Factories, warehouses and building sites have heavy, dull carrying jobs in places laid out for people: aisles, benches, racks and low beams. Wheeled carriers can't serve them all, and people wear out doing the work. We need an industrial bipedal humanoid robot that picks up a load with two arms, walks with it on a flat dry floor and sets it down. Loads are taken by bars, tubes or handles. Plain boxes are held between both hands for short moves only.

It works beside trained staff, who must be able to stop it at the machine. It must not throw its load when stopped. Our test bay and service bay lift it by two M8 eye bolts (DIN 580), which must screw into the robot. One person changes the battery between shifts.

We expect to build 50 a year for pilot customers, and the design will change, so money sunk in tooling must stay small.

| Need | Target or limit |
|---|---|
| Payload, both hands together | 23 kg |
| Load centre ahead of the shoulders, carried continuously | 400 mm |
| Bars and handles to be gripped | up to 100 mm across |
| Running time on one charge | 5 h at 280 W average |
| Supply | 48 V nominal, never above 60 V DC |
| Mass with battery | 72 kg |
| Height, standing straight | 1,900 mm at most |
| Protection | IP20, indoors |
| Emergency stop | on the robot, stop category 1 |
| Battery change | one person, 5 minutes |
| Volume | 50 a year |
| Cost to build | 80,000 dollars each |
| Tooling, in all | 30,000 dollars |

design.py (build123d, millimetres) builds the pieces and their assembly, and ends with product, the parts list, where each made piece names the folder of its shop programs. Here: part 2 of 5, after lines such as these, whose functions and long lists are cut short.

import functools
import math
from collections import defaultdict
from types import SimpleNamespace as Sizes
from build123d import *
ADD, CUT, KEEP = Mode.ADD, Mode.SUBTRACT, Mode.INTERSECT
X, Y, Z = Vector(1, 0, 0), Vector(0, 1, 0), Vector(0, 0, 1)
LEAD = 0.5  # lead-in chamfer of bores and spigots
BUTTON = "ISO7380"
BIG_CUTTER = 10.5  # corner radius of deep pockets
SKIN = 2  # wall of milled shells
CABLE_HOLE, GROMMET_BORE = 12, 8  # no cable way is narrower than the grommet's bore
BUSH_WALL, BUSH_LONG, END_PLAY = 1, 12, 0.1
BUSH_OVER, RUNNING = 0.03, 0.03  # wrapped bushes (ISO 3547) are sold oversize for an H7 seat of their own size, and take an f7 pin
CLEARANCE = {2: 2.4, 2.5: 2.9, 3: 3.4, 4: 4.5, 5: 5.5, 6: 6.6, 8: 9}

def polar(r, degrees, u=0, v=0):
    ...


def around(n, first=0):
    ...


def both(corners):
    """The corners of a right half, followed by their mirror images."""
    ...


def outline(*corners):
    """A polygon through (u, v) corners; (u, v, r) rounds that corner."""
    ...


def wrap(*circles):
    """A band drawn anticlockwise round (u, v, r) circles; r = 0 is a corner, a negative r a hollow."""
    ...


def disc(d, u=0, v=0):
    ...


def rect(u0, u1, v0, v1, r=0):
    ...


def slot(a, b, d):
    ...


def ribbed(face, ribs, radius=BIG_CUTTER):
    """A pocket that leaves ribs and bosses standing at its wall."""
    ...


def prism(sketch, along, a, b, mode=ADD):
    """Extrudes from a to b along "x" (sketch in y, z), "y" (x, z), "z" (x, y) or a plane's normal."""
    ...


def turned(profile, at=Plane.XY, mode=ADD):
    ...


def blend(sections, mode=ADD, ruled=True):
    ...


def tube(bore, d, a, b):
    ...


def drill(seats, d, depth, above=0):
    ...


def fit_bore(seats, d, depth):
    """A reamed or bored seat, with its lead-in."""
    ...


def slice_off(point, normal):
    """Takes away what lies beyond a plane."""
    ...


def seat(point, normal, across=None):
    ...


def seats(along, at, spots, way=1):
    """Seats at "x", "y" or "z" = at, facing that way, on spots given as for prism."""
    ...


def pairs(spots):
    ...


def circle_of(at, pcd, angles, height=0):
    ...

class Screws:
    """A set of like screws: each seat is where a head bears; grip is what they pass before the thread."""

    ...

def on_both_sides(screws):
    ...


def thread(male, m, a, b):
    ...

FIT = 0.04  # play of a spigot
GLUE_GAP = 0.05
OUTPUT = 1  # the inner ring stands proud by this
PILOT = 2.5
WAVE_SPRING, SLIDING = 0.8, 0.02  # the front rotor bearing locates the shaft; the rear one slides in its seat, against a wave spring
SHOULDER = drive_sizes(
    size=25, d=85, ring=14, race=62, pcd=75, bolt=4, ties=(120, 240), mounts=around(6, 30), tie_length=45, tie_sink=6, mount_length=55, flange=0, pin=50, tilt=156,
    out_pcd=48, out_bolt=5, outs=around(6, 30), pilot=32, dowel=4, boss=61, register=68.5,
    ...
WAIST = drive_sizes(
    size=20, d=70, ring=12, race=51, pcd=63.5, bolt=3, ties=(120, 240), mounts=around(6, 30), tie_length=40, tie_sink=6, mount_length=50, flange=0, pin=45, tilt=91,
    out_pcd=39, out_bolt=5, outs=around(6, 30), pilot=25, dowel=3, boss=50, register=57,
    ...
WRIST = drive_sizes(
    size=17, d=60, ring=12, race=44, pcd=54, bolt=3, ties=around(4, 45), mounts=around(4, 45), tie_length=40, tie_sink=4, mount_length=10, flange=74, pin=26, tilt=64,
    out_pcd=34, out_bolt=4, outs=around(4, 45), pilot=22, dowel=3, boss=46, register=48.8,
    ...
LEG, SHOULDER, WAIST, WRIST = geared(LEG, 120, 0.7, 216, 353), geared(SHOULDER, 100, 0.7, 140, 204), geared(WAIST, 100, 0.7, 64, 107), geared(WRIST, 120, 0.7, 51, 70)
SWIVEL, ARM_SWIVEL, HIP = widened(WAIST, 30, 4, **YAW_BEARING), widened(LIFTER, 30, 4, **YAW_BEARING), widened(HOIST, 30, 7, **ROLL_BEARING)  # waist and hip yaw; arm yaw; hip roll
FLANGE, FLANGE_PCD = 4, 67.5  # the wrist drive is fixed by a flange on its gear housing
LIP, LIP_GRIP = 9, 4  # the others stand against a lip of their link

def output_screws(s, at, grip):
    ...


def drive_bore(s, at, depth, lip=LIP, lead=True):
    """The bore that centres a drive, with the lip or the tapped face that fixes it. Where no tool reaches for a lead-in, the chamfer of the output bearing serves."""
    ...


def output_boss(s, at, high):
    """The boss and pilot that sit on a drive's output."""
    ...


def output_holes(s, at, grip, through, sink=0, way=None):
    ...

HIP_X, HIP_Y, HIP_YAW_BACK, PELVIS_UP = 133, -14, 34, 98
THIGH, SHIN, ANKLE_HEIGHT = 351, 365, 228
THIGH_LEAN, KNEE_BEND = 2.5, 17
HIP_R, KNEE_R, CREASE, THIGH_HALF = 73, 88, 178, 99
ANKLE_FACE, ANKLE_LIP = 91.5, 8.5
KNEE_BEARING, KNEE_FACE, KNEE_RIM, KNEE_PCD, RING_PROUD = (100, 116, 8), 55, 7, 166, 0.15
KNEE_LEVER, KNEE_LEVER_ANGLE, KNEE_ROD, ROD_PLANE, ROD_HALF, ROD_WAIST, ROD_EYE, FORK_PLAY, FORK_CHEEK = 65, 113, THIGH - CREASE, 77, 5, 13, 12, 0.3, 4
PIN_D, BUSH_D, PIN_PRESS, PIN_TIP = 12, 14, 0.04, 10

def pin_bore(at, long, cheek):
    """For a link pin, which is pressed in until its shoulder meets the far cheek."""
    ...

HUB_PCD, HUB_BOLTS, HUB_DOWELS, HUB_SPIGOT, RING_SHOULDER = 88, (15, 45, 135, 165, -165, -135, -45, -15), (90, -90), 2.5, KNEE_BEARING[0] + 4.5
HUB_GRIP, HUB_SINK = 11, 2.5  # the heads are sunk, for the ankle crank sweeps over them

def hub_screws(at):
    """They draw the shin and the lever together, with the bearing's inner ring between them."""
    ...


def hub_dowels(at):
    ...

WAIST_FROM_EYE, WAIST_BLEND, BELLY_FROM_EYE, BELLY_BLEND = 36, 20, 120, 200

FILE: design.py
def make_link(long, half, waist, belly=None):
    """A flat link with two bushed eyes, which hangs along -z and is alike at both ends. A long one swells to a belly between two waists."""
    upper = [(waist / 2 + WAIST_BLEND, -WAIST_FROM_EYE, -WAIST_BLEND)]
    if belly:
        upper.append((belly / 2 - BELLY_BLEND, -BELLY_FROM_EYE, BELLY_BLEND))
    flank = upper + [(u, -long - v, r) for u, v, r in reversed(upper)]
    with BuildPart() as link:
        prism(wrap((0, 0, ROD_EYE), *((-u, v, r) for u, v, r in flank), (0, -long, ROD_EYE), *reversed(flank)), "x", -half, half)
        fit_bore(seats("x", half, [(0, 0), (0, -long)]), BUSH_D, 2 * half)
    return link.part


SHIN_X, CRANK_HALF, CRANK_HUB, SHAFT_HEX, SHAFT_BORE, SHAFT_FLANGE = 28, 13, 15.9, 17, 12, 2.5
ROLL_BUSH = (20, 23, 15)  # it also steadies the ankle shaft, beside the crank


def make_ankle_shaft():
    """On the ankle drive's output; hollow, for the cable to the ankle roll drive."""
    end, d, flange = ANKLE_FACE - SHIN_X + CRANK_HUB, ROLL_BUSH[0] - RUNNING, OUTPUT + SHAFT_FLANGE
    hexagon, low = end - 2 * CRANK_HUB, OUTPUT - PILOT
    with BuildPart() as shaft:
        turned([(0, flange), (28, flange), (d, flange + 4), (d, hexagon - 1), (19.4, hexagon), (19.4, end), (0, end)])
        output_boss(SHOULDER, Plane.XY, flange)
        prism(disc(30) - outline(*(polar((SHAFT_HEX - FIT) / math.sqrt(3), a) for a in around(6, 30))), "z", hexagon, end, CUT)
        output_holes(SHOULDER, Plane.XY, SHAFT_FLANGE, end, way=SHAFT_BORE)
        turned([(0, low), (SHAFT_BORE + 2, low), (SHAFT_BORE, low + 1), (SHAFT_BORE, end - 1), (SHAFT_BORE + 2, end), (0, end)], mode=CUT)
    return shaft.part


# ---------------------------------------------------------------- shin
# Origin on the knee axis, in the plane of the ankle link. The hub is a cup, the leg a channel that opens backward.

HUB_R, HUB_IN, HUB_OUT, HUB_WEB, SHIN_IN, SHIN_OUT, NOSE_HALF, NOSE_R = 73, -41, 22, 6, -31, 36, 27, 18
SHIN_CREASE, SHIN_TOE, SHIN_RIB, RIB_ENDS = (-62, -72), (-27, -338), 37, ((-6, -322), (22, -283))
SHIN_BACKWARD = (0, SHIN_CREASE[1] - SHIN_TOE[1], SHIN_TOE[0] - SHIN_CREASE[0])  # square to its front
KNEE_OUTPUT = seat((KNEE_FACE - SHIN_X, 0, 0), -X, Z)
KNEE_RING, KNEE_WINDOW = 6, 96
KNEE_RING_SCREWS = Screws(3, 8, 3, circle_of(seat((HUB_IN - 3, 0, 0), -X, Z), 138, around(12, 15)))
LEVER, LEVER_ANGLE, LINK_HALF, LINK_WAIST = 76, 14, 6, 11
LINK_BELLY, LINK_WEB, LINK_GROOVE, GROOVE_FROM_EYE = 22, 4, 6, 80
CRANK_CHEEK, SHAFT_BUSH = CRANK_HALF - LINK_HALF - FORK_PLAY, seat((HUB_OUT - HUB_WEB, 0, 0), -X)


def make_shin():
    front, long, cut, end = Plane((0, *SHIN_CREASE), X, SHIN_BACKWARD), math.dist(SHIN_CREASE, SHIN_TOE), BIG_CUTTER, 266
    face, spigot, screws = KNEE_FACE - SHIN_X, KNEE_BEARING[0] - SLIDING, hub_screws(KNEE_OUTPUT)
    with BuildPart() as shin:
        prism(wrap((0, 0, HUB_R), (*SHIN_CREASE, 0), (*SHIN_TOE, 0), (0, -SHIN, NOSE_R), (34, -304, -14), (33, -274, 3)), "x", HUB_IN, SHIN_OUT)
        prism(outline((HUB_IN - 1, 90), (HUB_IN - 1, -48), (SHIN_IN, -343), (-NOSE_HALF, -343), (-NOSE_HALF, -400), (NOSE_HALF, -400), (NOSE_HALF, -343), (40, -343), (40, 90)), "y", -90, 90, KEEP)
        for top, foot, lean in ((SHIN_OUT, SHIN_OUT, 1), (HUB_IN, SHIN_IN, -1)):
            a, b, c = front.from_local_coords((top, 8, 0)), front.from_local_coords((foot - 13 * lean, long, 0)), front.from_local_coords((foot, long, 13))
            normal = (b - a).cross(c - a)
            slice_off(a, normal if normal.Y < 0 else -normal)
        prism(slot(*RIB_ENDS, 14), "x", 0, SHIN_RIB)
        blend([(Plane.YZ.offset(x), slot(*RIB_ENDS, d)) for x, d in ((SHIN_IN + 1, 19), (-SHIN_RIB, 7))])
        prism(disc(2 * KNEE_R + 4), "x", HUB_OUT, 40, CUT)
        turned([(0, -HUB_SPIGOT), (spigot - 2 * LEAD, -HUB_SPIGOT), (spigot, LEAD - HUB_SPIGOT), (spigot, 0), (RING_SHOULDER, 0), (RING_SHOULDER, face - HUB_OUT), (0, face - HUB_OUT)], KNEE_OUTPUT)
        prism(ribbed(disc(HUB_PCD + 5), [disc(12.5, p.origin.Y, p.origin.Z) for p in screws.seats + hub_dowels(KNEE_OUTPUT)], 4.5), "x", HUB_OUT - 3, face + HUB_SPIGOT, CUT)
        prism(disc(ROLL_BUSH[1] + 7), "x", HUB_OUT - 3, HUB_OUT - HUB_WEB + ROLL_BUSH[2] + 1)
        prism(ribbed(disc(2 * (HUB_R - 2.5)), [disc(7.4, p.origin.Y, p.origin.Z) for p in KNEE_RING_SCREWS.seats]), "x", HUB_IN - 1, HUB_OUT - HUB_WEB, CUT)
        prism(disc(130) - disc(RING_SHOULDER), "x", HUB_OUT - HUB_WEB, HUB_OUT - 3, CUT)
        prism(rect(HUB_IN + 8, HUB_OUT - HUB_WEB, -200, 45, cut), front, 30, 200, CUT)
        prism(rect(HUB_IN + 8, HUB_OUT - HUB_WEB, -12, 45, cut), front, 20, 30, CUT)
        prism(outline((-38.2, 18, cut), (4, 18, cut), (HUB_OUT - HUB_WEB, 29.5), (SHIN_OUT - SKIN, 29.5, cut), (SHIN_OUT - SKIN, end, cut), (SHIN_IN + 1.6, end, cut)), front, 14, 200, CUT)
        for floor, start, upper, lower in ((10, 30, 0.5, 4), (6.5, 36, 1, 7.5), (2.5, 52, 3, 11.5)):  # steps behind the bevelled front
            prism(outline((-37.5 + upper, start, cut), (SHIN_OUT - SKIN - upper, start, cut), (SHIN_OUT - SKIN - lower, end - 2, cut), (SHIN_IN + 1.6 + lower, end - 2, cut)), front, floor, 14, CUT)
        prism(rect(-13, 13, 230, 308, cut), front, 14, 200, CUT)
        screws.clear(HUB_SINK)
        drill(hub_dowels(KNEE_OUTPUT), 5.05, 0, HUB_GRIP + HUB_SINK + END_PLAY)
        fit_bore(SHAFT_BUSH, ROLL_BUSH[1], ROLL_BUSH[2])
        drill(SHAFT_BUSH, ROLL_BUSH[0] + 1, ROLL_BUSH[2] + 1)
        fit_bore([seat((way * NOSE_HALF, 0, -SHIN), X * way) for way in (1, -1)], BUSH_D, NOSE_HALF)
        KNEE_RING_SCREWS.tap()
    return shin.part


def make_knee_ring():
    with BuildPart() as ring:
        turned([(KNEE_WINDOW, 0), (2 * HUB_R + 2, 0), (2 * HUB_R + 2, KNEE_RING - 1), (2 * HUB_R, KNEE_RING), (116, KNEE_RING), (110, 2.5), (KNEE_WINDOW, 2.5)])
        Screws(3, 8, 3, circle_of(Plane.XY, 138, around(12, 15), 3)).clear(KNEE_RING)
    return ring.part


def crank_pin(side):
    return seat((side * CRANK_HALF, LEVER, 0), X * side)


def make_ankle_crank():
    with BuildPart() as crank:
        prism(wrap((0, 0, 18), (LEVER, 0, 11)), "x", -CRANK_HALF, CRANK_HALF)
        prism(disc(24), "x", -CRANK_HUB, CRANK_HUB)
        prism(rect(-LINK_HALF - FORK_PLAY, LINK_HALF + FORK_PLAY, 24, 100, 5.5), "z", -20, 20, CUT)
        prism(outline(*(polar(SHAFT_HEX / math.sqrt(3), a) for a in around(6))), "x", -CRANK_HUB, CRANK_HUB, CUT)
        pin_bore(crank_pin(1), 2 * CRANK_HALF, CRANK_CHEEK)
        drill(seat((0, 0, 19), Z), 5, 11)
    return crank.part


def make_ankle_link():
    """An H-beam in the middle, against buckling both ways. Its waists are slim: one passes the root of the crank's fork with the toes down."""
    blank, groove = make_link(SHIN, LINK_HALF, LINK_WAIST, LINK_BELLY), slot((0, -GROOVE_FROM_EYE), (0, GROOVE_FROM_EYE - SHIN), LINK_GROOVE)
    with BuildPart() as link:
        add(blank)
        prism(groove, "y", LINK_WEB / 2, LINK_BELLY, CUT)
        prism(groove, "y", -LINK_BELLY, -LINK_WEB / 2, CUT)
    return link.part


def make_set_screw():
    with BuildPart() as screw:
        turned(tube(0, 5, -8, 0))
        prism(outline(*(polar(1.45, a) for a in around(6))), "z", -2.5, 0, CUT)
    return screw.part


# ---------------------------------------------------------------- ankle and foot
# Origin on the ankle pitch axis, level. The roll drive lies behind it, between two cheeks.
# A stirrup under the pitch axis carries the other end of the roll axis, so that the body's weight doesn't tilt the drive's bearing.

CHEEK_IN, CHEEK_OUT, PIN_HALF, ROLL_DROP, ROLL_FACE, ROLL_BACK, ROLL_D = 37.5, 43, 35, 42, 50, 138, 66
LEVER_PIN = polar(LEVER, LEVER_ANGLE + THIGH_LEAN + KNEE_BEND)
ANKLE_ROLL = seat((0, ROLL_FACE, -ROLL_DROP), -Y, Z)
ANKLE_GROMMET = seat((0, ROLL_BACK - 11, ROLL_D / 2 - ROLL_DROP), Z)
CHEEK_SCREWS = Screws(4, 10, 3, seats("x", CHEEK_IN + 3, [(y, z - ROLL_DROP) for y in (73, 86) for z in (-35, 35)]), BUTTON)
PIN_SCREWS = Screws(6, 16, 4.5, seats("x", PIN_HALF + 4.5, [(0, 0), LEVER_PIN]), BUTTON)
FOOTBED, FOOT_PLATE, POST_FOOT = 36 - ANKLE_HEIGHT, 5, 14
FOOT_GRIP, FOOT_RIB = 10, (20, 24)
STIRRUP_IN, STIRRUP_EYE, ROLL_SLEEVE = NOSE_HALF + BUSH_WALL + END_PLAY, 18, (17, 20, 16)
STIRRUP_SCREWS = Screws(4, 10, 3, seats("x", CHEEK_IN + 3, [(3, -16)]), BUTTON)
FOOT_SCREWS = Screws(5, 12, 2.2, seats("z", FOOTBED + 2.8, pairs([(10, 2), (10, 56)]), -1), BUTTON)
FILLER_SCREWS = Screws(4, 12, 2.6, seats("z", FOOTBED + 2.4, [(0, -50), (0, -170)], -1), BUTTON)


def make_ankle_cheek():
    with BuildPart() as cheek:
        prism(wrap((0, 0, 16), (64, -79, 9), (86, -77, 8), (86, -5, 8), (*LEVER_PIN, 19)), "x", CHEEK_IN, CHEEK_OUT)
        prism(disc(STIRRUP_EYE - FIT), "x", STIRRUP_IN + 0.2, CHEEK_IN)
        prism(disc(17, *LEVER_PIN), "x", LINK_HALF + 0.3, CHEEK_IN)
        prism([outline((23, -8, 3), (60, -54, 3), (60, 4, 3)), disc(16, 38, 18)], "x", CHEEK_IN, CHEEK_OUT, CUT)
        drill(seats("x", PIN_HALF, [(0, 0), LEVER_PIN]), PIN_D, PIN_HALF)
        PIN_SCREWS.clear(5)
        CHEEK_SCREWS.clear(5)
        STIRRUP_SCREWS.clear(5)
    return cheek.part


def make_ankle_stirrup():
    low = -ROLL_DROP - ROLL_BUSH[1] / 2 - 3.5
    with BuildPart() as stirrup:
        prism(wrap((0, 0, 13), (-ROLL_BUSH[2] / 2, -27, 0), (-ROLL_BUSH[2] / 2, low, 0), (ROLL_BUSH[2] / 2, low, 0), (ROLL_BUSH[2] / 2, -27, 0)), "x", -CHEEK_IN, CHEEK_IN)
        prism(wrap((0, -ROLL_DROP, -ROLL_DROP - low), (CHEEK_IN, -27, 0), (CHEEK_IN, 14, 0), (-CHEEK_IN, 14, 0), (-CHEEK_IN, -27, 0)), "y", -14, 14, KEEP)
        prism(rect(-STIRRUP_IN, STIRRUP_IN, -NOSE_R - 4, 30, 4.5), "y", -14, 14, CUT)
        drill(seat((CHEEK_IN, 0, 0), X), STIRRUP_EYE, 2 * CHEEK_IN)
        fit_bore(seat((0, ROLL_BUSH[2] / 2, -ROLL_DROP), Y), ROLL_BUSH[1], ROLL_BUSH[2])
        on_both_sides(STIRRUP_SCREWS).tap_through(CHEEK_IN - STIRRUP_IN)
    return stirrup.part


def make_ankle_pin():
    d = PIN_D - RUNNING
    with BuildPart() as pin:
        turned([(0, -PIN_HALF), (d - 1, -PIN_HALF), (d, LEAD - PIN_HALF), (d, PIN_HALF - LEAD), (d - 1, PIN_HALF), (0, PIN_HALF)])
        Screws(6, 12, 0, [seat((0, 0, PIN_HALF), Z), seat((0, 0, -PIN_HALF), -Z)]).tap()
    return pin.part


def make_ankle_drum():
    face = ROLL_FACE + WRIST.ring + FLANGE
    with BuildPart() as drum:
        prism(outline(*both([(CHEEK_IN, -83, 2), (22, -83, 2), (14, -77, 6)][::-1] + [(CHEEK_IN, -1, 2), (22, -1, 2), (14, -7, 6)])), "y", face, face + 26)
        turned([(0, 0), (ROLL_D, 0), (ROLL_D, ROLL_BACK - face - 3), (ROLL_D - 6, ROLL_BACK - face), (0, ROLL_BACK - face)], seat((0, face, -ROLL_DROP), Y))
        drive_bore(WRIST, ANKLE_ROLL, ROLL_BACK - ROLL_FACE - 2.5)
        drill(ANKLE_GROMMET, CABLE_HOLE, 7, 1)  # cable way
        for side in (1, -1):
            Screws(4, 10, 3, seats("x", side * (CHEEK_IN + 3), [(p.origin.Y, p.origin.Z) for p in CHEEK_SCREWS.seats], side)).tap()
    return drum.part


def make_foot_bracket():
    low, back = FOOTBED + FOOT_PLATE, ROLL_FACE - 2
    with BuildPart() as bracket:  # inside the shoe
        prism(outline((back, -10), (back - 20, -10), (back - 20, low + 30, 12), (-6, low + POST_FOOT), (-6, low), (64, low), (64, low + POST_FOOT), (back, low + POST_FOOT, 6)), "x", -30, 30)
        prism(wrap((0, -ROLL_DROP, 25), (-37, -86, -21), (-16, low - 1, 0), (16, low - 1, 0), (37, -86, -21)), "y", -10, 70, KEEP)
        output_boss(WRIST, ANKLE_ROLL, 2)
        stub, half = ROLL_SLEEVE[0] - GLUE_GAP, ROLL_SLEEVE[2] / 2
        turned([(0, -half), (stub, -half), (stub, half), (22, half), (22, back), (0, back)], seat((0, 0, -ROLL_DROP), Y))
        output_holes(WRIST, ANKLE_ROLL, FOOT_GRIP, 0, 12)
        prism(outline((-10, low + 22, 5.5), (10, low + 22, 5.5), (10, -84, 5.5), (-10, -84, 5.5)), "y", back - 17, back, CUT)
        FOOT_SCREWS.tap()
    return bracket.part


def foot_outline(more=0):
    return wrap((0, -178, 40 + more), (0, 66, 28 + more))


def foot_ribs(more=0, mode=ADD):
    low = FOOTBED + FOOT_PLATE
    side = outline((-190 - more, low), (66 + more, low), (66 + more, low + 4 + more), (20, low + 17 + more), (-60, low + 17 + more), (-190 - more, low + 3 + more))
    for way in (1, -1):
        prism(side, "x", *sorted((way * (FOOT_RIB[0] - more), way * (FOOT_RIB[1] + more))), mode)


def make_foot_plate():
    with BuildPart() as plate:
        prism(foot_outline(), "z", FOOTBED, FOOTBED + FOOT_PLATE)
        foot_ribs()
        prism(slot((0, -141), (0, -79), 34), "z", FOOTBED, FOOTBED + FOOT_PLATE, CUT)
        FOOT_SCREWS.clear(3)
        FILLER_SCREWS.clear(3)
    return plate.part


def make_shoe_filler():
    low = FOOTBED + FOOT_PLATE
    shape = lambda less, toe: wrap((0, toe, 38 - less), (0, -44, 32 - less))
    sections = [(Plane.XY.offset(low), shape(0, -178)), (Plane.XY.offset(low + 28), shape(4, -172)), (Plane.XY.offset(low + 82), shape(14, -58))]
    with BuildPart() as filler:
        blend(sections)
        blend([(Plane.XY.offset(low), shape(2, -178)), (Plane.XY.offset(low + 27), shape(6, -172)), (Plane.XY.offset(low + 80), shape(16, -58))], CUT)
        for at in FILLER_SCREWS.seats:
            prism(disc(12, at.origin.X, at.origin.Y), "z", low, low + 14)
            prism(rect(-50, 50, at.origin.Y - 1.5, at.origin.Y + 1.5), "z", low, low + 24)
        blend(sections, KEEP)
        foot_ribs(0.4, CUT)
        FILLER_SCREWS.sockets()
    return filler.part


# The running shoe, from the floor under the ankle: y, half width, height of the upper.
SHOE = [(-283, 14, 66), (-275, 30, 74), (-255, 47, 84), (-225, 59, 94), (-190, 66, 106), (-150, 67, 126), (-110, 63, 150), (-70, 58, 178), (-30, 54, 200), (10, 52, 204),
        (50, 51, 196), (85, 47, 184), (108, 35, 168), (120, 14, 140)]
SOLE_TOP = [(-300, 62), (-270, 52), (-200, 38), (-110, 35), (-50, 40), (-10, 58), (140, 60)]
SOLE_UNDER = [(-300, 46), (-270, 26), (-242, 10), (-210, 0), (90, 0), (140, 12)]  # flat under the ball of the foot, as under load
OUTSOLE, COLLAR = 4, [(-22, 230), (-14, 186), (14, 150), (40, 128), (140, 128), (140, 230)]


def shoe_last(less):
    def arch(y, half, high):
        points = [Vector((half - less) * math.copysign(abs(math.cos(t)) ** 0.8, math.cos(t)), y, 25 + (high - 25 - less) * abs(math.sin(t)) ** 0.9) for t in (k * math.pi / 10 for k in range(11))]
        return Wire([Edge.make_spline(points), Edge.make_line(points[-1], points[0])])

    ends = {0: less, len(SHOE) - 1: -less}
    return Solid.make_loft([arch(y + ends.get(k, 0), half, high) for k, (y, half, high) in enumerate(SHOE)], ruled=False)


def sole_plan(more):
    points = [Vector(half + more, y) for y, half, _ in SHOE[1:-1]]
    return Face(Wire([Edge.make_spline([Vector(0, SHOE[0][0] - more - 2), *points, Vector(0, SHOE[-1][0] + more + 3), *(Vector(-p.X, p.Y) for p in reversed(points))], periodic=True)]))

def sole_layer(under, over):
    rounded = lambda line: [(y, z, 150 * (0 < k < len(line) - 1) * (1 if abs(y + 30) > 25 else 0.3) * 0.6) for k, (y, z) in enumerate(line)]
    return outline(*rounded(under), *rounded(over)[::-1])


TOE_TAB = (-17, 17, -300, -262)
MIDSOLE_UNDER = [(y, z + OUTSOLE) for y, z in SOLE_UNDER]


def make_shoe_upper():
    with BuildPart() as upper:
        add(shoe_last(-2.2))
        laces = [Plane(((0, y, 0)), z_dir=(0.22 * lean, 1, 0.3)) for y in range(-125, 20, 26) for lean in (1, -1)]
        lace, *others = (Solid.extrude(at * rect(-300, 300, -300, 300), at.z_dir * 3.5) for at in laces)
        add(lace.fuse(*others), mode=KEEP)
        prism(rect(-42, 42, -200, -30), "z", 90, 230, KEEP)
        add(shoe_last(0))
        add(shoe_last(3.5), mode=CUT)
        prism(sole_layer([(-300, 0), (140, 0)], SOLE_TOP), "x", -90, 90, CUT)
        prism(outline(*COLLAR), "x", -90, 90, CUT)
        prism(rect(*TOE_TAB), "z", 0, 120, CUT)
    return upper.part


def make_midsole():
    with BuildPart() as sole:
        prism(sole_plan(2), "z", 0, 80)
        prism(sole_layer(MIDSOLE_UNDER, SOLE_TOP), "x", -90, 90, KEEP)
        prism(foot_outline(0.1), "z", FOOTBED + ANKLE_HEIGHT, 80, CUT)
        prism(rect(*TOE_TAB), "z", 0, 120, CUT)
    return sole.part


def make_outsole():
    with BuildPart() as sole:
        prism(sole_layer(SOLE_UNDER, MIDSOLE_UNDER), "x", -90, 90)
        prism(outline((-300, 46), (-270, 26), (TOE_TAB[3], 24), (TOE_TAB[3], 81), (-276, 76, 8), (-290, 60)), "x", *TOE_TAB[:2])
        prism(sole_plan(2), "z", 0, 100, KEEP)
        prism([disc(6, x, y) for y, half in ((-254, 21), (-240, 28), (-226, 35), (-212, 42)) for x in range(-half, half + 1, 14)], "z", 0, 30, CUT)
    return sole.part


# ---------------------------------------------------------------- pelvis
# Origin on the waist yaw axis, in the pelvis's underside.

HIP_AXIS = (HIP_X, HIP_Y + HIP_YAW_BACK)
PELVIS_END_R, PELVIS_FRONT, PELVIS_BACK, PELVIS_TOP, PELVIS_WALL, BULKHEAD = 53, -58, 74, 102, SKIN, 84
PELVIS_SLOPE = ((76, PELVIS_TOP), (188, 30))
WAIST_FACE, NECK_TOP, COLLAR_D, HATCH, PELVIS_CABLE = 111, 137, 94, 2, (20, 86)
PELVIS_HIP_YAW = seat((*HIP_AXIS, LIP), -Z, Y)
WAIST_YAW = seat((0, 0, WAIST_FACE), Z, Y)
HATCH_SCREWS = Screws(3, 8, HATCH, seats("z", 0, pairs([(77, -51), (77, 67)]), -1), BUTTON)
NOSE_FRONT, NOSE_HALF_W, NOSE_EYE = -81, 85, 30
NOSE_SCREWS = Screws(3, 10, PELVIS_WALL, seats("y", PELVIS_FRONT + PELVIS_WALL, pairs([(56, 52)])), BUTTON)
IMU_SCREWS = Screws(3, 8, HATCH, seats("z", 0, pairs([(15, 52)]), -1), BUTTON)


def pelvis_slope(x):
    (x0, z0), (x1, z1) = PELVIS_SLOPE
    return z0 + (x - x0) * (z1 - z0) / (x1 - x0)


CORNER_SPOTS = [(108, -47.5), (108, 68)]
CORNER_SCREWS = Screws(4, 16, 6, seats("z", pelvis_slope(108) + 7, CORNER_SPOTS))


def pelvis_plan(less=0):
    r = PELVIS_END_R - less
    return wrap((98, PELVIS_FRONT + 6, 6 - less), (*HIP_AXIS, r), (98, PELVIS_BACK - 6, 6 - less), (-98, PELVIS_BACK - 6, 6 - less), (-HIP_X, HIP_AXIS[1], r), (-98, PELVIS_FRONT + 6, 6 - less))


def make_pelvis():
    inner = BULKHEAD - PELVIS_WALL
    room = lambda front: ribbed(rect(-inner, inner, front, PELVIS_BACK - PELVIS_WALL), [disc(13, p.origin.X * 1.04, p.origin.Y + math.copysign(2.5, p.origin.Y)) for p in HATCH_SCREWS.seats])
    with BuildPart() as pelvis:
        prism(pelvis_plan(), "z", 0, PELVIS_TOP)
        prism(outline(*both([(188, -1), PELVIS_SLOPE[1], PELVIS_SLOPE[0]])), "y", -90, 90, KEEP)
        turned([(0, PELVIS_TOP - 1), (COLLAR_D + 24, PELVIS_TOP - 1), (COLLAR_D + 24, PELVIS_TOP), (COLLAR_D, PELVIS_TOP, 10), (COLLAR_D, PELVIS_TOP + 12), (0, PELVIS_TOP + 12)])
        slice_off((0, PELVIS_FRONT, 80), (0, -22, 18))
        turned(tube(0, COLLAR_D, -20, LIP), WAIST_YAW)
        prism(rect(-inner - 1, inner + 1, PELVIS_FRONT + 1, PELVIS_BACK - 1, 6.5), "z", 0, HATCH, CUT)
        for front, top in ((PELVIS_FRONT + PELVIS_WALL, 79), (-48, 89), (-40, PELVIS_TOP - 6)):
            prism(room(front), "z", 0, top, CUT)
        prism(rect(-70, 70, -38, PELVIS_BACK - PELVIS_WALL - 1, BIG_CUTTER), "z", 0, PELVIS_TOP - 4, CUT)
        drive_bore(SWIVEL, WAIST_YAW, WAIST_FACE - PELVIS_TOP + 14, lead=False)
        for side in (1, -1):
            end = pelvis_plan(PELVIS_WALL) & rect(*sorted((side * BULKHEAD, side * 200)), -90, 90)
            prism(ribbed(end, [disc(11, side * x, y) for x, y in CORNER_SPOTS]), "z", LIP + 2.5, PELVIS_TOP, CUT)
            drive_bore(SWIVEL, seat((side * HIP_X, HIP_AXIS[1], LIP), -Z, Y), 2.5, lead=False)
            drill(seat((side * BULKHEAD, *PELVIS_CABLE), X * side), CABLE_HOLE, PELVIS_WALL + 1, 1)  # cable way
        drill(seat((0, PELVIS_FRONT, NOSE_EYE), -Y), 12, 4)
        drill([at.offset(PELVIS_BACK - at.origin.Y) for at in NOSE_SCREWS.seats], 8.5, 4)  # for the driver
        on_both_sides(CORNER_SCREWS).tap()
        HATCH_SCREWS.tap()
        NOSE_SCREWS.clear()
    return pelvis.part


def make_pelvis_corner():
    x, y = HIP_AXIS

    def shell(less):
        plan = lambda r, front, back: wrap((86 + less, front + less, 0), (103, front + 6, 6 - less), (x, y, r - less), (103, back - 6, 6 - less), (86 + less, back - less, 0))
        levels = ((20, 0), (74, 0), (88 - less / 4, 2.5), (99 - less / 2, 8), (107 - less / 1.5, 16), (112.5 - less, 25), (114 - less, 32))  # height, and how far the dome is drawn in
        sections = [(Plane.XY.offset(z), plan(PELVIS_END_R - far, PELVIS_FRONT + 2 + far * 0.9, PELVIS_BACK - far * 0.6)) for z, far in levels]
        with BuildPart() as dome:
            prism(sections[0][1], "z", levels[0][0], levels[1][0])
            blend(sections[1:], ruled=False)
        return dome.part

    outer, inner = shell(0), shell(2)
    with BuildPart() as cover:
        add(outer)
        add(inner, mode=CUT)
        turned([(0, -20), (12, -20), (12, 0), (28, 30), (0, 30)], CORNER_SCREWS.seats)
        add(outer, mode=KEEP)
        prism(outline((60, 0), (188, 0), PELVIS_SLOPE[1], PELVIS_SLOPE[0], (60, PELVIS_TOP)), "y", -90, 90, CUT)
        Screws(4, 16, 12, CORNER_SCREWS.seats).clear(40)
        for (u, v), at in zip(CORNER_SPOTS, CORNER_SCREWS.seats):
            blend([(Plane.XY.offset(at.origin.Z + z), disc(d, u, v)) for z, d in ((0, 8.2), (30, 24))], CUT)
    return cover.part


def make_pelvis_nose():
    with BuildPart() as nose:
        prism(outline((PELVIS_FRONT, 12), (PELVIS_FRONT, 72), (NOSE_FRONT, 53, 3), (NOSE_FRONT, 16, 3), (NOSE_FRONT + 5, 12)), "x", -NOSE_HALF_W, NOSE_HALF_W)
        prism(slot((-56, NOSE_EYE), (56, NOSE_EYE), 21), "y", NOSE_FRONT, PELVIS_FRONT, CUT)
        prism(rect(-72, 72, NOSE_EYE - 12, NOSE_EYE + 15, 3), "y", NOSE_FRONT, NOSE_FRONT + 1, CUT)
        prism(rect(-71.2, 71.2, NOSE_EYE - 14.2, NOSE_EYE + 14.2), "y", NOSE_FRONT + 3, PELVIS_FRONT, CUT)
        prism(outline((PELVIS_FRONT, 47), (PELVIS_FRONT, 68), (NOSE_FRONT + 3, 51), (NOSE_FRONT + 3, 47)), "x", -50, 50, CUT)
        NOSE_SCREWS.sockets()
    return nose.part


def make_pelvis_camera():
    with BuildPart() as camera:
        prism(rect(-71, 71, NOSE_EYE - 14, NOSE_EYE + 14, 2), "y", NOSE_FRONT + 3, PELVIS_FRONT)
        prism(slot((-56, NOSE_EYE), (56, NOSE_EYE), 20.4), "y", NOSE_FRONT + 1.5, NOSE_FRONT + 3)
    return camera.part


def make_hatch():
    with BuildPart() as hatch:
        prism(rect(1.4 - BULKHEAD, BULKHEAD - 1.4, PELVIS_FRONT + 1.4, PELVIS_BACK - 1.4, 6.5), "z", 0, HATCH)
        HATCH_SCREWS.clear()
        IMU_SCREWS.clear()
    return hatch.part


def make_imu():
    with BuildPart() as imu:
        prism(rect(-21, 21, 40, 64, 3), "z", HATCH, HATCH + 14)
        IMU_SCREWS.tap_through(9)
    return imu.part


def threads_of(screws, depth):
    return [thread(False, screws.m, p.origin - p.z_dir * screws.grip, p.origin - p.z_dir * (screws.grip + depth)) for p in screws.seats]


# ---------------------------------------------------------------- waist
# A cross between two yokes gives pitch and roll. Two drives under the torso work it by cranks and ball-ended rods.
# Each axis has its whole range with the other upright; toward either end of pitch the rods leave less roll, and the controller keeps to that.

GIMBAL, YOKE_IN, YOKE_OUT, YOKE_EYE, YOKE_BASE = (-59, 78), 34, 45, 22, 13
CROSS_ARM = YOKE_IN - BUSH_WALL - END_PLAY
TORSO_LEAN = 2.5
STUD, ROD_X, BALL_HALF = (78, 32), 68, 10
WAIST_CRANK, WAIST_ROD, POD, POD_R, POD_FACE, POD_PLATE, POD_OUT = 62, 92, (50, 13), 50, 105, 108, 181
NECK_GRIP = NECK_TOP + YOKE_BASE - WAIST_FACE - OUTPUT
YOKE_OUTPUT = seat((0, 0, WAIST_FACE - NECK_TOP), Z, Y)
TRUNNION_FLANGE, TRUNNION_SEAT, JOURNAL = 4, 20, 15
FLOOR, FLOOR_TOP, DECK, DECK_TOP = 64, 72, 234, 242  # the torso's frame has its origin in the cross
UPPER_YOKE_SCREWS = Screws(5, 16, FLOOR_TOP - FLOOR, seats("z", FLOOR_TOP, pairs([(24, -24), (24, 24)])), BUTTON)


def trunnion_screws(at):
    return Screws(3, 8, TRUNNION_FLANGE, circle_of(at, 33, around(12, 15), TRUNNION_FLANGE))


def make_neck():
    top, under = NECK_TOP - WAIST_FACE, LIP + 1.5
    with BuildPart() as neck:
        turned([(0, under), (COLLAR_D - 2, under), (COLLAR_D - 2, under + 1.5), (86, under + 4.5), (86, top), (25 - FIT, top), (25 - FIT, top + 2), (24, top + PILOT), (0, top + PILOT)])
        output_boss(SWIVEL, Plane.XY, under)
        output_holes(SWIVEL, Plane.XY, NECK_GRIP, 40)
        prism([disc(20, *polar(30.5, a)) for a in around(6)], "z", under + 2, top, CUT)
    return neck.part


def make_lower_yoke():
    with BuildPart() as yoke:
        prism(wrap((*GIMBAL, YOKE_EYE), (-76, 36, 0), (-42, 0, 0), (82, 0, 0), (*STUD, 11), (48, 38, -16), (4, 42, -20)), "x", -YOKE_OUT, YOKE_OUT)
        prism(rect(-YOKE_IN, YOKE_IN, -100, 100), "z", 22, 110, CUT)
        prism(rect(-YOKE_IN, YOKE_IN, -32, 120, 8.5), "z", YOKE_BASE, 22, CUT)
        prism(rect(-YOKE_IN, YOKE_IN, 38, 120, 8.5), "z", 0, YOKE_BASE, CUT)
        prism(rect(-26, 26, -100, -40, 8.5), "z", 0, 22, CUT)
        for side in (1, -1):
            prism(outline((-38, 6, 4.5), (30, 6, 4.5), (30, 18, 4.5), (-12, 18, 4.5), (-34, 50, 4.5), (-70, 44, 4.5)), "x", *sorted((side * YOKE_OUT, side * (YOKE_OUT - 6))), CUT)
            prism(disc(16, *STUD), "x", *sorted((side * YOKE_OUT, side * (ROD_X - BALL_HALF))))
            trunnion_screws(seat((side * YOKE_OUT, *GIMBAL), X * side, Z)).tap()
        drill(seat((ROD_X, *STUD), X), 8, 2 * ROD_X)
        drill(seat((YOKE_OUT, *GIMBAL), X), TRUNNION_SEAT, 2 * YOKE_OUT)
        drill(seat((0, 0, 3), Z), 25, 3)
        drill(seat((0, 0, YOKE_BASE), Z), 18, YOKE_BASE)
        Screws(5, 0, YOKE_BASE, output_screws(SWIVEL, YOKE_OUTPUT, NECK_GRIP).seats).clear()
    return yoke.part


def make_cross():
    arm = CROSS_ARM
    with BuildPart() as cross:
        prism(outline(*both([(12, -arm), (12, -12, 5.5), (arm, -12), (arm, 12), (12, 12, 5.5), (12, arm)])), "z", -12, 12)
        fit_bore([seat(way * arm, way) for way in (X, Y, -X, -Y)], JOURNAL + 2 * BUSH_WALL, 17)
    return cross.part


def make_trunnion():
    d, pilot, cheek = JOURNAL - 0.05, TRUNNION_SEAT - 0.02, YOKE_IN - YOKE_OUT
    with BuildPart() as pin:
        turned([(9, cheek - 15), (d - 1, cheek - 15), (d, cheek - 14.5), (d, cheek), (pilot - 1, cheek), (pilot, cheek + LEAD), (pilot, 0), (42, 0), (42, 3.5), (41, TRUNNION_FLANGE), (22, TRUNNION_FLANGE), (20, 1.5), (9, 1.5)])
        trunnion_screws(Plane.XY).clear()
    return pin.part


def make_upper_yoke():
    with BuildPart() as yoke:
        prism(wrap((0, 0, YOKE_EYE), (33, FLOOR - 10, 0), (33, FLOOR, 0), (-33, FLOOR, 0), (-33, FLOOR - 10, 0)), "y", -YOKE_OUT, YOKE_OUT)
        prism(rect(-YOKE_IN, YOKE_IN, -40, FLOOR - 11, 8.5), "x", -40, 40, CUT)
        for side in (1, -1):
            prism(outline(*both([(20, 27, 4), (27, 57, 4)])), "y", *sorted((side * YOKE_OUT, side * (YOKE_OUT - 6))), CUT)
            trunnion_screws(seat((0, side * YOKE_OUT, 0), Y * side, Z)).tap()
        drill(seat((0, YOKE_OUT, 0), Y), TRUNNION_SEAT, 2 * YOKE_OUT)
        prism(disc(40), "z", FLOOR - 12, FLOOR, CUT)
        UPPER_YOKE_SCREWS.tap_through(14)
    return yoke.part


CRANK_GRIP, CRANK_TOP = 15, POD_FACE - ROD_X - BALL_HALF
POD_DRIVE = seat((POD_FACE, *POD), -X, Z)
POD_BRACKET_SCREWS = Screws(5, 16, FLOOR_TOP - FLOOR, seats("z", FLOOR_TOP, [(102, y) for y in (-18, 24, 76, 150)]), BUTTON)
POD_COVER_SPOTS = [(170, -24), (170, 160), (120, 160)]
POD_COVER_SCREWS = Screws(4, 16, FLOOR_TOP - FLOOR, seats("z", FLOOR_TOP, POD_COVER_SPOTS), BUTTON)


def pod_cap_screws(at):
    return Screws(2.5, 10, 3, circle_of(at, 81.5, around(4, 45), 3))


POD_CAP_SCREWS = pod_cap_screws(seat((POD_OUT, *POD), X, Z))


def make_waist_crank():
    with BuildPart() as crank:
        prism(wrap((0, 0, 27), (WAIST_CRANK, 0, 9)), "z", LIP + 1, LIP + 10)
        output_boss(WAIST, Plane.XY, LIP + 1)
        prism(disc(14, WAIST_CRANK, 0), "z", LIP + 10, CRANK_TOP)
        drill(seat((WAIST_CRANK, 0, CRANK_TOP), Z), 8, CRANK_TOP)
        output_holes(WAIST, Plane.XY, CRANK_GRIP, 30, 10)
    return crank.part


ROD_SHANK, ROD_NUT = 20, 4


def make_rod_end():
    with BuildPart() as eye:
        prism(disc(25), "z", -4, 4)
        turned(tube(0, 8, 11, 38), seat((0, 0, 0), X))
        add(Solid.make_sphere(9.55), mode=CUT)
    return eye.part


def make_rod_end_ball():
    with BuildPart() as ball:
        add(Solid.make_sphere(9.5))
        turned(tube(0, 11, -BALL_HALF, BALL_HALF))
        drill(seat((0, 0, BALL_HALF), Z), 8, 2 * BALL_HALF)
    return ball.part


def make_nut(m, across, high):
    with BuildPart() as nut:
        prism(outline(*(polar(across / math.sqrt(3), a) for a in around(6))) - disc(m), "z", 0, high)
    return nut.part


def make_waist_rod():
    long = WAIST_ROD - 2 * (ROD_SHANK + ROD_NUT)
    with BuildPart() as rod:
        turned([(8, 0), (13, 0), (14, LEAD), (14, long - LEAD), (13, long), (8, long)])
    return rod.part


def pod_outline(less=0):
    return wrap((*POD, POD_R - less), (194 - 2.2 * less, FLOOR, 0), (-42 + 1.3 * less, FLOOR, 0))


def make_pod_bracket():
    inner, ribs = POD_FACE - LIP, [disc(WAIST.d + 9, *POD), *(slot((p.origin.Y, FLOOR), (p.origin.Y, FLOOR - 10), 10) for p in POD_BRACKET_SCREWS.seats)]
    with BuildPart() as bracket:
        prism(pod_outline(), "x", inner, POD_PLATE)
        bays = outline((-34, 59), (6, -4), (18, 59)), outline((81, -21), (180, 59), (83, 59))
        prism([ribbed(bay, ribs, 4.5) for bay in bays], "x", inner + SKIN, POD_PLATE, CUT)
        drive_bore(WAIST, POD_DRIVE, POD_PLATE - POD_FACE)
        POD_BRACKET_SCREWS.tap()
    return bracket.part


def make_pod_cover():
    with BuildPart() as cover:
        prism(pod_outline(), "x", POD_PLATE, POD_OUT)
        prism(pod_outline(2), "x", POD_PLATE, POD_OUT - 2, CUT)
        turned(tube(0, 8, -13, -3), POD_CAP_SCREWS.seats)
        prism([disc(10, *spot) for spot in POD_COVER_SPOTS], "z", 34, FLOOR)
        prism(pod_outline(), "x", POD_PLATE, POD_OUT, KEEP)
        prism([disc(72, *POD), slot(POD, (POD[0] + 37, POD[1]), 14)], "x", POD_OUT - 12, POD_OUT, CUT)
        prism(slot((146, -12), (146, 0), 16), "y", -10, 24, CUT)
        prism([disc(6, x, 42) for x in (128, 158)], "y", -32, -20, CUT)  # air for the drive
        POD_COVER_SCREWS.sockets()
        POD_CAP_SCREWS.sockets()
    return cover.part


def make_pod_cap():
    screws = pod_cap_screws(Plane.XY)
    with BuildPart() as cap:
        turned([(89, 0), (94, 0), (94, 8), (90, 12, 3), (0, 12), (0, 10), (87, 10), (89, 8)])
        turned(tube(0, 11, -3, 7.5), screws.seats)
        screws.clear(12)
    return cap.part


# ---------------------------------------------------------------- torso
# A box of plates round the battery, under a faceted hood. Origin in the waist's cross.

TORSO_HALF, FRAME_IN, FRAME_OUT, TORSO_FRONT, PLATE_FRONT, PLATE_BACK, TORSO_BACK, TORSO_TOP = 206, 192, 198, -52, -46, 200, 202, 433
SHOULDER_AT, SHOULDER_FACE, MOUNT_SPIGOT = (309, 77, 313), 224, 90
BOX_MID, FAN_Y, FAN_PITCH = (FLOOR + DECK_TOP) / 2, 107, 71.5
BRACE = (57, 97, 363.5, 371.5)
# The robot is hoisted and tethered by two posts on the brace. Each takes an M8 eye bolt (DIN 580, 140 kg) through a hole in the hood
HOIST_SPOTS, HOIST_D, HOIST_LONG = pairs([(144, sum(BRACE[:2]) / 2)]), 20, 59
HOIST_SCREWS = Screws(8, 25, BRACE[3] - BRACE[2], seats("z", BRACE[2], HOIST_SPOTS, -1))
POST_LONG = 83
SOCKET_POST, HOIST_POST = (10, POST_LONG, 5, 10), (HOIST_D, HOIST_LONG, HOIST_SCREWS.m, 17)  # diameter, length, and the thread at each end with its depth
EDGE_ROWS = ((FLOOR + FLOOR_TOP) / 2, (DECK + DECK_TOP) / 2)
SIDE_SCREWS = [Screws(4, 16, 6, seats("x", FRAME_OUT, [(y, z) for y in (-30, 40, 114, 184)]), BUTTON) for z in EDGE_ROWS]
SIDE_SCREWS.append(Screws(4, 20, 11, seats("x", FRAME_OUT + 5, [(y, sum(BRACE[2:]) / 2) for y in (64, 90)])))
FRONT_SCREWS = [Screws(3, 12, 6, seats("y", TORSO_FRONT, [(x, z) for x in range(-186, 187, 62)], -1), BUTTON) for z in EDGE_ROWS]
BACK_SCREWS = [Screws(3, 8, 2, seats("y", TORSO_BACK, pairs([(60, z), (160, z)])), BUTTON) for z in EDGE_ROWS]
MOUNT_SCREWS = Screws(5, 12, 5, circle_of(seat((FRAME_OUT + 5, *SHOULDER_AT[1:]), X, Z), 112, around(6, 30)))
FAN_SCREWS = Screws(4, 30, 25, seats("x", FRAME_IN - 25, [(FAN_Y + u * FAN_PITCH / 2, BOX_MID + v * FAN_PITCH / 2) for u in (1, -1) for v in (1, -1)], -1), BUTTON)
SIDE_COVER_SCREWS = Screws(3, 10, 4, seats("x", FRAME_OUT + 4, [(y, BOX_MID + v) for y in (-40, 194) for v in (-60, 60)]), BUTTON)
RAIL_X, RAIL_MID, RAIL_HALF, RAIL_GAP, BATTERY_UNDER, BATTERY_HALF = 168, 43, 83, 48, 78, 160
RAIL_SCREWS = Screws(4, 18, 12, seats("z", FLOOR_TOP + 12, [(RAIL_X, RAIL_MID + y) for y in (-55, 55)]))
BATTERY_SCREWS = Screws(5, 16, 4, seats("y", RAIL_MID - RAIL_HALF - 4, pairs([(RAIL_X, 86)]), -1))
BATTERY_BACK, BATTERY_PLUG, SOCKET_SPOTS, SOCKET_PLATE = 110, (-120, 197), [(-146, 222), (-94, 222)], PLATE_BACK - POST_LONG
SOCKET_SCREWS = Screws(5, 12, 3, seats("y", SOCKET_PLATE - 3, SOCKET_SPOTS, -1), BUTTON), Screws(5, 12, 2, seats("y", TORSO_BACK, SOCKET_SPOTS), BUTTON)
HOOD_SCREWS = Screws(5, 12, 5, seats("z", DECK_TOP + 5, [(135, -38), (174, -38), (135, 189), (174, 189)]))
COMPUTER_SCREWS = Screws(4, 14, 8, seats("z", DECK, pairs([(45, 22), (45, 112)]), -1), BUTTON)
CONTROLLER_SPOTS, STANDOFF = pairs([(45, 138), (45, 188)]), 8
PANEL_T, DECK_RIM, LATCH_SPOTS = 1.5, 7, pairs([(191, 94), (191, 210)])


def edge_holes(row):
    for screws in (on_both_sides(SIDE_SCREWS[row]), FRONT_SCREWS[row], BACK_SCREWS[row]):
        screws.tap()


def mirrored_rects(cells, r):
    return [rect(*sorted((side * a, side * b)), c, d, r) for a, b, c, d in cells for side in ((1, -1) if a > 0 else (1,))]


def make_floor():
    with BuildPart() as floor:
        prism(rect(-FRAME_IN, FRAME_IN, PLATE_FRONT, PLATE_BACK), "z", FLOOR, FLOOR_TOP)
        prism(mirrored_rects([(-42, 42, 146, 189), (46, 112, 158, 189), (116, 178, 168, 189), (-30, 30, 34, 52), (164, 178, -2, 88), (164, 178, 108, 150)], 6.5), "z", FLOOR + 1.5, FLOOR_TOP, CUT)
        prism(mirrored_rects([(46, 95, 56, 152), (-40, 40, 58, 140), (112, 160, -6, 152)], 6.5) + [disc(40)], "z", FLOOR, FLOOR_TOP, CUT)
        edge_holes(0)
        UPPER_YOKE_SCREWS.clear()
        on_both_sides(POD_BRACKET_SCREWS).clear()
        on_both_sides(POD_COVER_SCREWS).clear()
        on_both_sides(RAIL_SCREWS).tap_through(8)
    return floor.part


def make_deck():
    side, front, back, middle = FRAME_IN - DECK_RIM, PLATE_FRONT + DECK_RIM, PLATE_BACK - DECK_RIM, SHOULDER_AT[1]
    bays = [((51, front), (side - 5, front), (51, middle - 4)), ((side, front + 4), (side, back - 4), (56, middle)), ((51, middle + 4), (side - 5, back), (51, back))]
    windows = [rect(-39, 39, front, 64), rect(-39, 39, 70, back), *(outline(*((way * x, y) for x, y in bay)) for bay in bays for way in (1, -1))]
    tapped = [(at, screws.length) for screws in (on_both_sides(SIDE_SCREWS[1]), FRONT_SCREWS[1], BACK_SCREWS[1]) for at in screws.seats]
    bosses = [slot(tuple(at.origin)[:2], tuple(at.origin - at.z_dir * (long + 1))[:2], 10) for at, long in tapped] + [disc(13, at.origin.X, at.origin.Y) for at in on_both_sides(HOOD_SCREWS).seats]
    with BuildPart() as deck:
        prism(rect(-FRAME_IN, FRAME_IN, PLATE_FRONT, PLATE_BACK), "z", DECK, DECK_TOP)
        prism([ribbed(window, bosses, 4) for window in windows], "z", DECK, DECK_TOP, CUT)
        edge_holes(1)
        on_both_sides(HOOD_SCREWS).tap_through(8)
        COMPUTER_SCREWS.clear()
        drill(seats("z", DECK_TOP, CONTROLLER_SPOTS), 3, 8)
    return deck.part


FRAME_MID = (FRAME_IN + FRAME_OUT) / 2


def make_side_frame():
    half, (_, y, z) = (FRAME_OUT - FRAME_IN) / 2, SHOULDER_AT
    spots = lambda screws: seats("x", half, [(p.origin.Y, p.origin.Z) for p in screws.seats])
    with BuildPart() as frame:
        prism(outline((PLATE_FRONT, FLOOR), (PLATE_BACK, FLOOR), (PLATE_BACK, DECK_TOP), (y + 72, DECK_TOP, 8), (y + 60, 376, 34), (y - 60, 376, 34), (y - 72, DECK_TOP, 8), (PLATE_FRONT, DECK_TOP)), "x", -half, half)
        prism([disc(MOUNT_SPIGOT, y, z), disc(76, FAN_Y, BOX_MID), outline((-35, 86, 5), (-35, 230, 5), (56, 230, 5)), outline((-29, 76, 5), (62, 220, 5), (62, 76, 5)), rect(152, 189, 76, 230, 6),
               rect(68, 146, 76, 109, 6), rect(68, 146, 197, 230, 6)], "x", -half, half, CUT)
        for screws in SIDE_SCREWS:
            drill(spots(screws), CLEARANCE[screws.m], 2 * half)
        for screws in (MOUNT_SCREWS, FAN_SCREWS, SIDE_COVER_SCREWS):
            drill(spots(screws), screws.m, 2 * half)
    return frame.part


def make_brace():
    with BuildPart() as brace:
        prism(rect(-FRAME_IN, FRAME_IN, *BRACE[:2]), "z", *BRACE[2:])
        prism([slot((a, 77), (b, 77), 28) for a, b in ((-84, -20), (20, 84))], "z", *BRACE[2:], CUT)
        on_both_sides(SIDE_SCREWS[2]).tap()
        HOIST_SCREWS.clear()
    return brace.part


def make_post(d, long, m, deep):
    with BuildPart() as post:
        turned(tube(0, d, 0, long))
        Screws(m, deep, 0, [seat((0, 0, long), Z), seat((0, 0, 0), -Z)]).tap()
    return post.part


def make_shoulder_mount():
    flange = FRAME_OUT - SHOULDER_FACE
    with BuildPart() as mount:
        turned([(0, LIP), (93, LIP), (96, LIP - 1.5), (96, -8), (92, -8), (92, flange + 5), (124, flange + 5), (124, flange), (MOUNT_SPIGOT - 0.3, flange), (MOUNT_SPIGOT - 0.3, flange - 4), (0, flange - 4)])
        drive_bore(SHOULDER, Plane.XY, 4 - flange)
        drill(circle_of(Plane.XY, 112, around(6, 30), flange + 5), CLEARANCE[5], 5)
        drill(seats("z", flange + 5, [(p.origin.Z - SHOULDER_AT[2], p.origin.Y - SHOULDER_AT[1]) for p in SIDE_SCREWS[2].seats]), CLEARANCE[4], 5)
    return mount.part


def make_side_cover():
    high = DECK_TOP - BOX_MID
    box = lambda less: outline((200, 54 + less), (230 - less, 70 + less / 2, 3), (230 - less, 146 - less / 2, 3), (200, 166 - less))
    with BuildPart() as cover:
        prism(outline((FRAME_OUT, PLATE_FRONT), (TORSO_HALF, PLATE_FRONT), (TORSO_HALF, PLATE_BACK), (FRAME_OUT, PLATE_BACK)), "z", -high, high)
        prism(box(0), "z", 7 - high, high - 7)
        prism(rect(PLATE_FRONT + 1.6, PLATE_BACK - 1.6, 0.01 - high - 1, high + 1), "x", FRAME_OUT, TORSO_HALF - 1.8, CUT)
        prism(box(2), "z", 9 - high, high - 9, CUT)
        prism([rect(79, 135, z - 3.5, z + 3.5, 1) for z in range(-66, 67, 11)], "x", 222, 232, CUT)
        prism([disc(d, y, way * z) for d, y, z in ((6, -13, 66), (6, 23, 66), (22, -5, 38)) for way in (1, -1)], "x", TORSO_HALF - 0.8, TORSO_HALF, CUT)
        screws = Screws(3, 10, 4, [seat(p.origin - Z * BOX_MID, X) for p in SIDE_COVER_SCREWS.seats], BUTTON)
        turned(tube(0, 10, -4, 3), screws.seats)
        screws.clear(6)
    return cover.part


def make_fan():
    with BuildPart() as fan:
        prism(rect(-40, 40, -40, 40, 4) - disc(76), "z", 0, 25)
        prism(disc(32), "z", 0, 24)
        prism([outline(polar(15, a), polar(38.5, a + 8), polar(38.5, a + 13), polar(15, a + 13)) for a in around(4, 35)], "z", 0, 3)
        prism([outline(polar(15, a), polar(36.5, a + 10), polar(36.5, a + 40), polar(15, a + 35)) for a in around(7)], "z", 12, 14)
        drill(seats("z", 25, pairs([(FAN_PITCH / 2, v * FAN_PITCH / 2) for v in (1, -1)])), 4.4, 25)
    return fan.part


def make_rail():
    shift = lambda screws: [seat(p.origin - Y * RAIL_MID, p.z_dir) for p in screws.seats]
    fence = BATTERY_HALF + 0.5
    with BuildPart() as rail:
        prism(outline((150, FLOOR_TOP), (176, FLOOR_TOP), (176, 92), (fence, 92), (fence, BATTERY_UNDER), (150, BATTERY_UNDER)), "y", -RAIL_HALF, RAIL_HALF)
        prism(rect(-RAIL_GAP, RAIL_GAP, BATTERY_UNDER, 95), "x", 150, 180, CUT)
        prism(rect(fence, 190, -RAIL_GAP, RAIL_GAP, 6.5), "z", FLOOR_TOP, BATTERY_UNDER, CUT)
        drill(seats("z", FLOOR_TOP, [(POD_COVER_SPOTS[0][0], way * (RAIL_MID - POD_COVER_SPOTS[0][1])) for way in (1, -1)], -1), 9, 3)
        Screws(4, 18, 12, shift(RAIL_SCREWS)).clear(12)
        Screws(5, 12, 0, [seat((RAIL_X, way * RAIL_HALF, 86), Y * way) for way in (1, -1)]).tap()
    return rail.part


def make_battery():
    front = RAIL_MID - RAIL_HALF
    with BuildPart() as battery:
        prism(rect(-BATTERY_HALF, BATTERY_HALF, BATTERY_UNDER, 228, 5), "y", front - 4, BATTERY_BACK)
        prism(rect(-176, 176, BATTERY_UNDER, 94, 3), "y", front - 4, front)
        prism(slot((-50, 190), (50, 190), 26), "y", front - 4, front + 18, CUT)
        prism(plug_outline(0.6), "y", BATTERY_BACK - 10, BATTERY_BACK, CUT)
        BATTERY_SCREWS.clear()
    return battery.part


def plug_outline(more):
    (x, z), half = BATTERY_PLUG, (18 + more, 11 + more)
    return rect(x - half[0], x + half[0], z - half[1], z + half[1], 3)


def make_battery_socket():
    """The pack plugs into it as it slides home."""
    (x, z), front = BATTERY_PLUG, SOCKET_PLATE - 3
    with BuildPart() as socket:
        prism(plug_outline(0), "y", BATTERY_BACK - 10, SOCKET_PLATE + 15)
        prism(rect(x - 33, x + 33, z - 14, SOCKET_SPOTS[0][1] + 7, 4), "y", front, SOCKET_PLATE)
        SOCKET_SCREWS[0].clear()
    return socket.part


def make_chest_frame():
    with BuildPart() as frame:
        prism(rect(-TORSO_HALF, TORSO_HALF, FLOOR, DECK_TOP, 2) - rect(-183, 183, BATTERY_UNDER - 2, 230, 6), "y", TORSO_FRONT, PLATE_FRONT)
        for screws in FRONT_SCREWS:
            screws.clear()
        drill(seats("y", PLATE_FRONT, LATCH_SPOTS), 5, 6)
    return frame.part


def make_chest_panel():
    with BuildPart() as panel:
        prism(rect(-201, 201, 72.5, 233.5, 4), "y", TORSO_FRONT - PANEL_T, TORSO_FRONT)
        drill(seats("y", TORSO_FRONT, LATCH_SPOTS), CLEARANCE[5], PANEL_T)
    return panel.part


def make_panel_screw():
    with BuildPart() as screw:
        turned([(0, -7), (5, -7), (5, 0), (16, 0), (16, 3), (13, 5), (0, 5)])
        prism(outline((-14, 1), (14, 1), (13, 14, 6), (-13, 14, 6)) - slot((-4, 8.5), (4, 8.5), 4), "y", -2, 2)
    return screw.part


POWER_BOARD, POWER_SIZE, STOP_AT = (18, 170), (98, 45, pairs([(92, 39), (92, -39)]) + [(0, 39)]), (140, 195)
POWER_SPOTS = [(POWER_BOARD[0] + u, POWER_BOARD[1] + v) for u, v in POWER_SIZE[2]]
RESISTOR_AT = (91, 98)
RESISTOR_SCREWS = Screws(3, 5, 2, seats("y", TORSO_BACK, [(RESISTOR_AT[0] + k * 19.85, RESISTOR_AT[1] + k * 10.7) for k in (1, -1)]), BUTTON)
CONTACTOR_SCREWS = Screws(4, 10, 2, seats("y", TORSO_BACK, [(-140, 100), (-140, 150)]), BUTTON)

CONVERTER_SCREWS = Screws(3, 8, 2, seats("y", TORSO_BACK, pairs([(50, 97)])), BUTTON)
CHARGE_AT, SWITCH_AT = (140, 110), (140, 146)


def make_back_plate():
    with BuildPart() as plate:
        prism(rect(-TORSO_HALF, TORSO_HALF, FLOOR, DECK_TOP, 2), "y", PLATE_BACK, TORSO_BACK)
        prism([disc(22.3, *STOP_AT), disc(16.2, *CHARGE_AT), disc(16.2, *SWITCH_AT)], "y", PLATE_BACK, TORSO_BACK, CUT)
        drill(seats("y", TORSO_BACK, POWER_SPOTS), CLEARANCE[3], 2)
        for screws in (*BACK_SCREWS, CONTACTOR_SCREWS, CONVERTER_SCREWS, RESISTOR_SCREWS, SOCKET_SCREWS[1]):
            screws.clear()
    return plate.part


def make_block(x0, x1, y0, y1, z0, z1, screws, depth):
    with BuildPart() as block:
        prism(rect(x0, x1, y0, y1, 3), "z", z0, z1)
        screws.tap_through(depth)
    return block.part


def make_brake_resistor():
    x, z = RESISTOR_AT
    with BuildPart() as resistor:
        prism(rect(x - 24.5, x + 24.5, z - 7.5, z + 7.5), "y", PLATE_BACK - 15, PLATE_BACK)
        prism([rect(*sorted((x + k * 24.5, x + k * 15)), *sorted((z, z + k * 14.5))) for k in (1, -1)], "y", PLATE_BACK - 3.5, PLATE_BACK)
        RESISTOR_SCREWS.tap_through(3.5)
    return resistor.part


def make_computer():
    with BuildPart() as computer:
        add(make_block(-55, 55, 12, 122, DECK_TOP, DECK_TOP + 62, COMPUTER_SCREWS, 9))
        prism([rect(x - 2, x + 2, 10, 124) for x in range(-48, 49, 8)], "z", DECK_TOP + 36, DECK_TOP + 63, CUT)
    return computer.part


def make_stop_button():
    with BuildPart() as button:
        turned([(0, -13), (22, -13), (22, 0), (29.5, 0), (29.5, 11), (18, 11), (18, 20), (40, 20), (40, 39, 9), (0, 39)])
    return button.part


def make_stop_contacts():
    with BuildPart() as block:
        prism(rect(-15, 15, -15, 15, 2), "z", -19, -2)
        prism(rect(-10, 10, -19, 19), "z", -47, -19)
        drill(seat((0, 0, -2), Z), 22, 12)
    return block.part


def make_charge_socket():
    with BuildPart() as socket:
        turned([(0, -14), (16, -14), (16, 0), (19, 0), (19, 5), (13, 5), (13, -4), (0, -4)])
    return socket.part
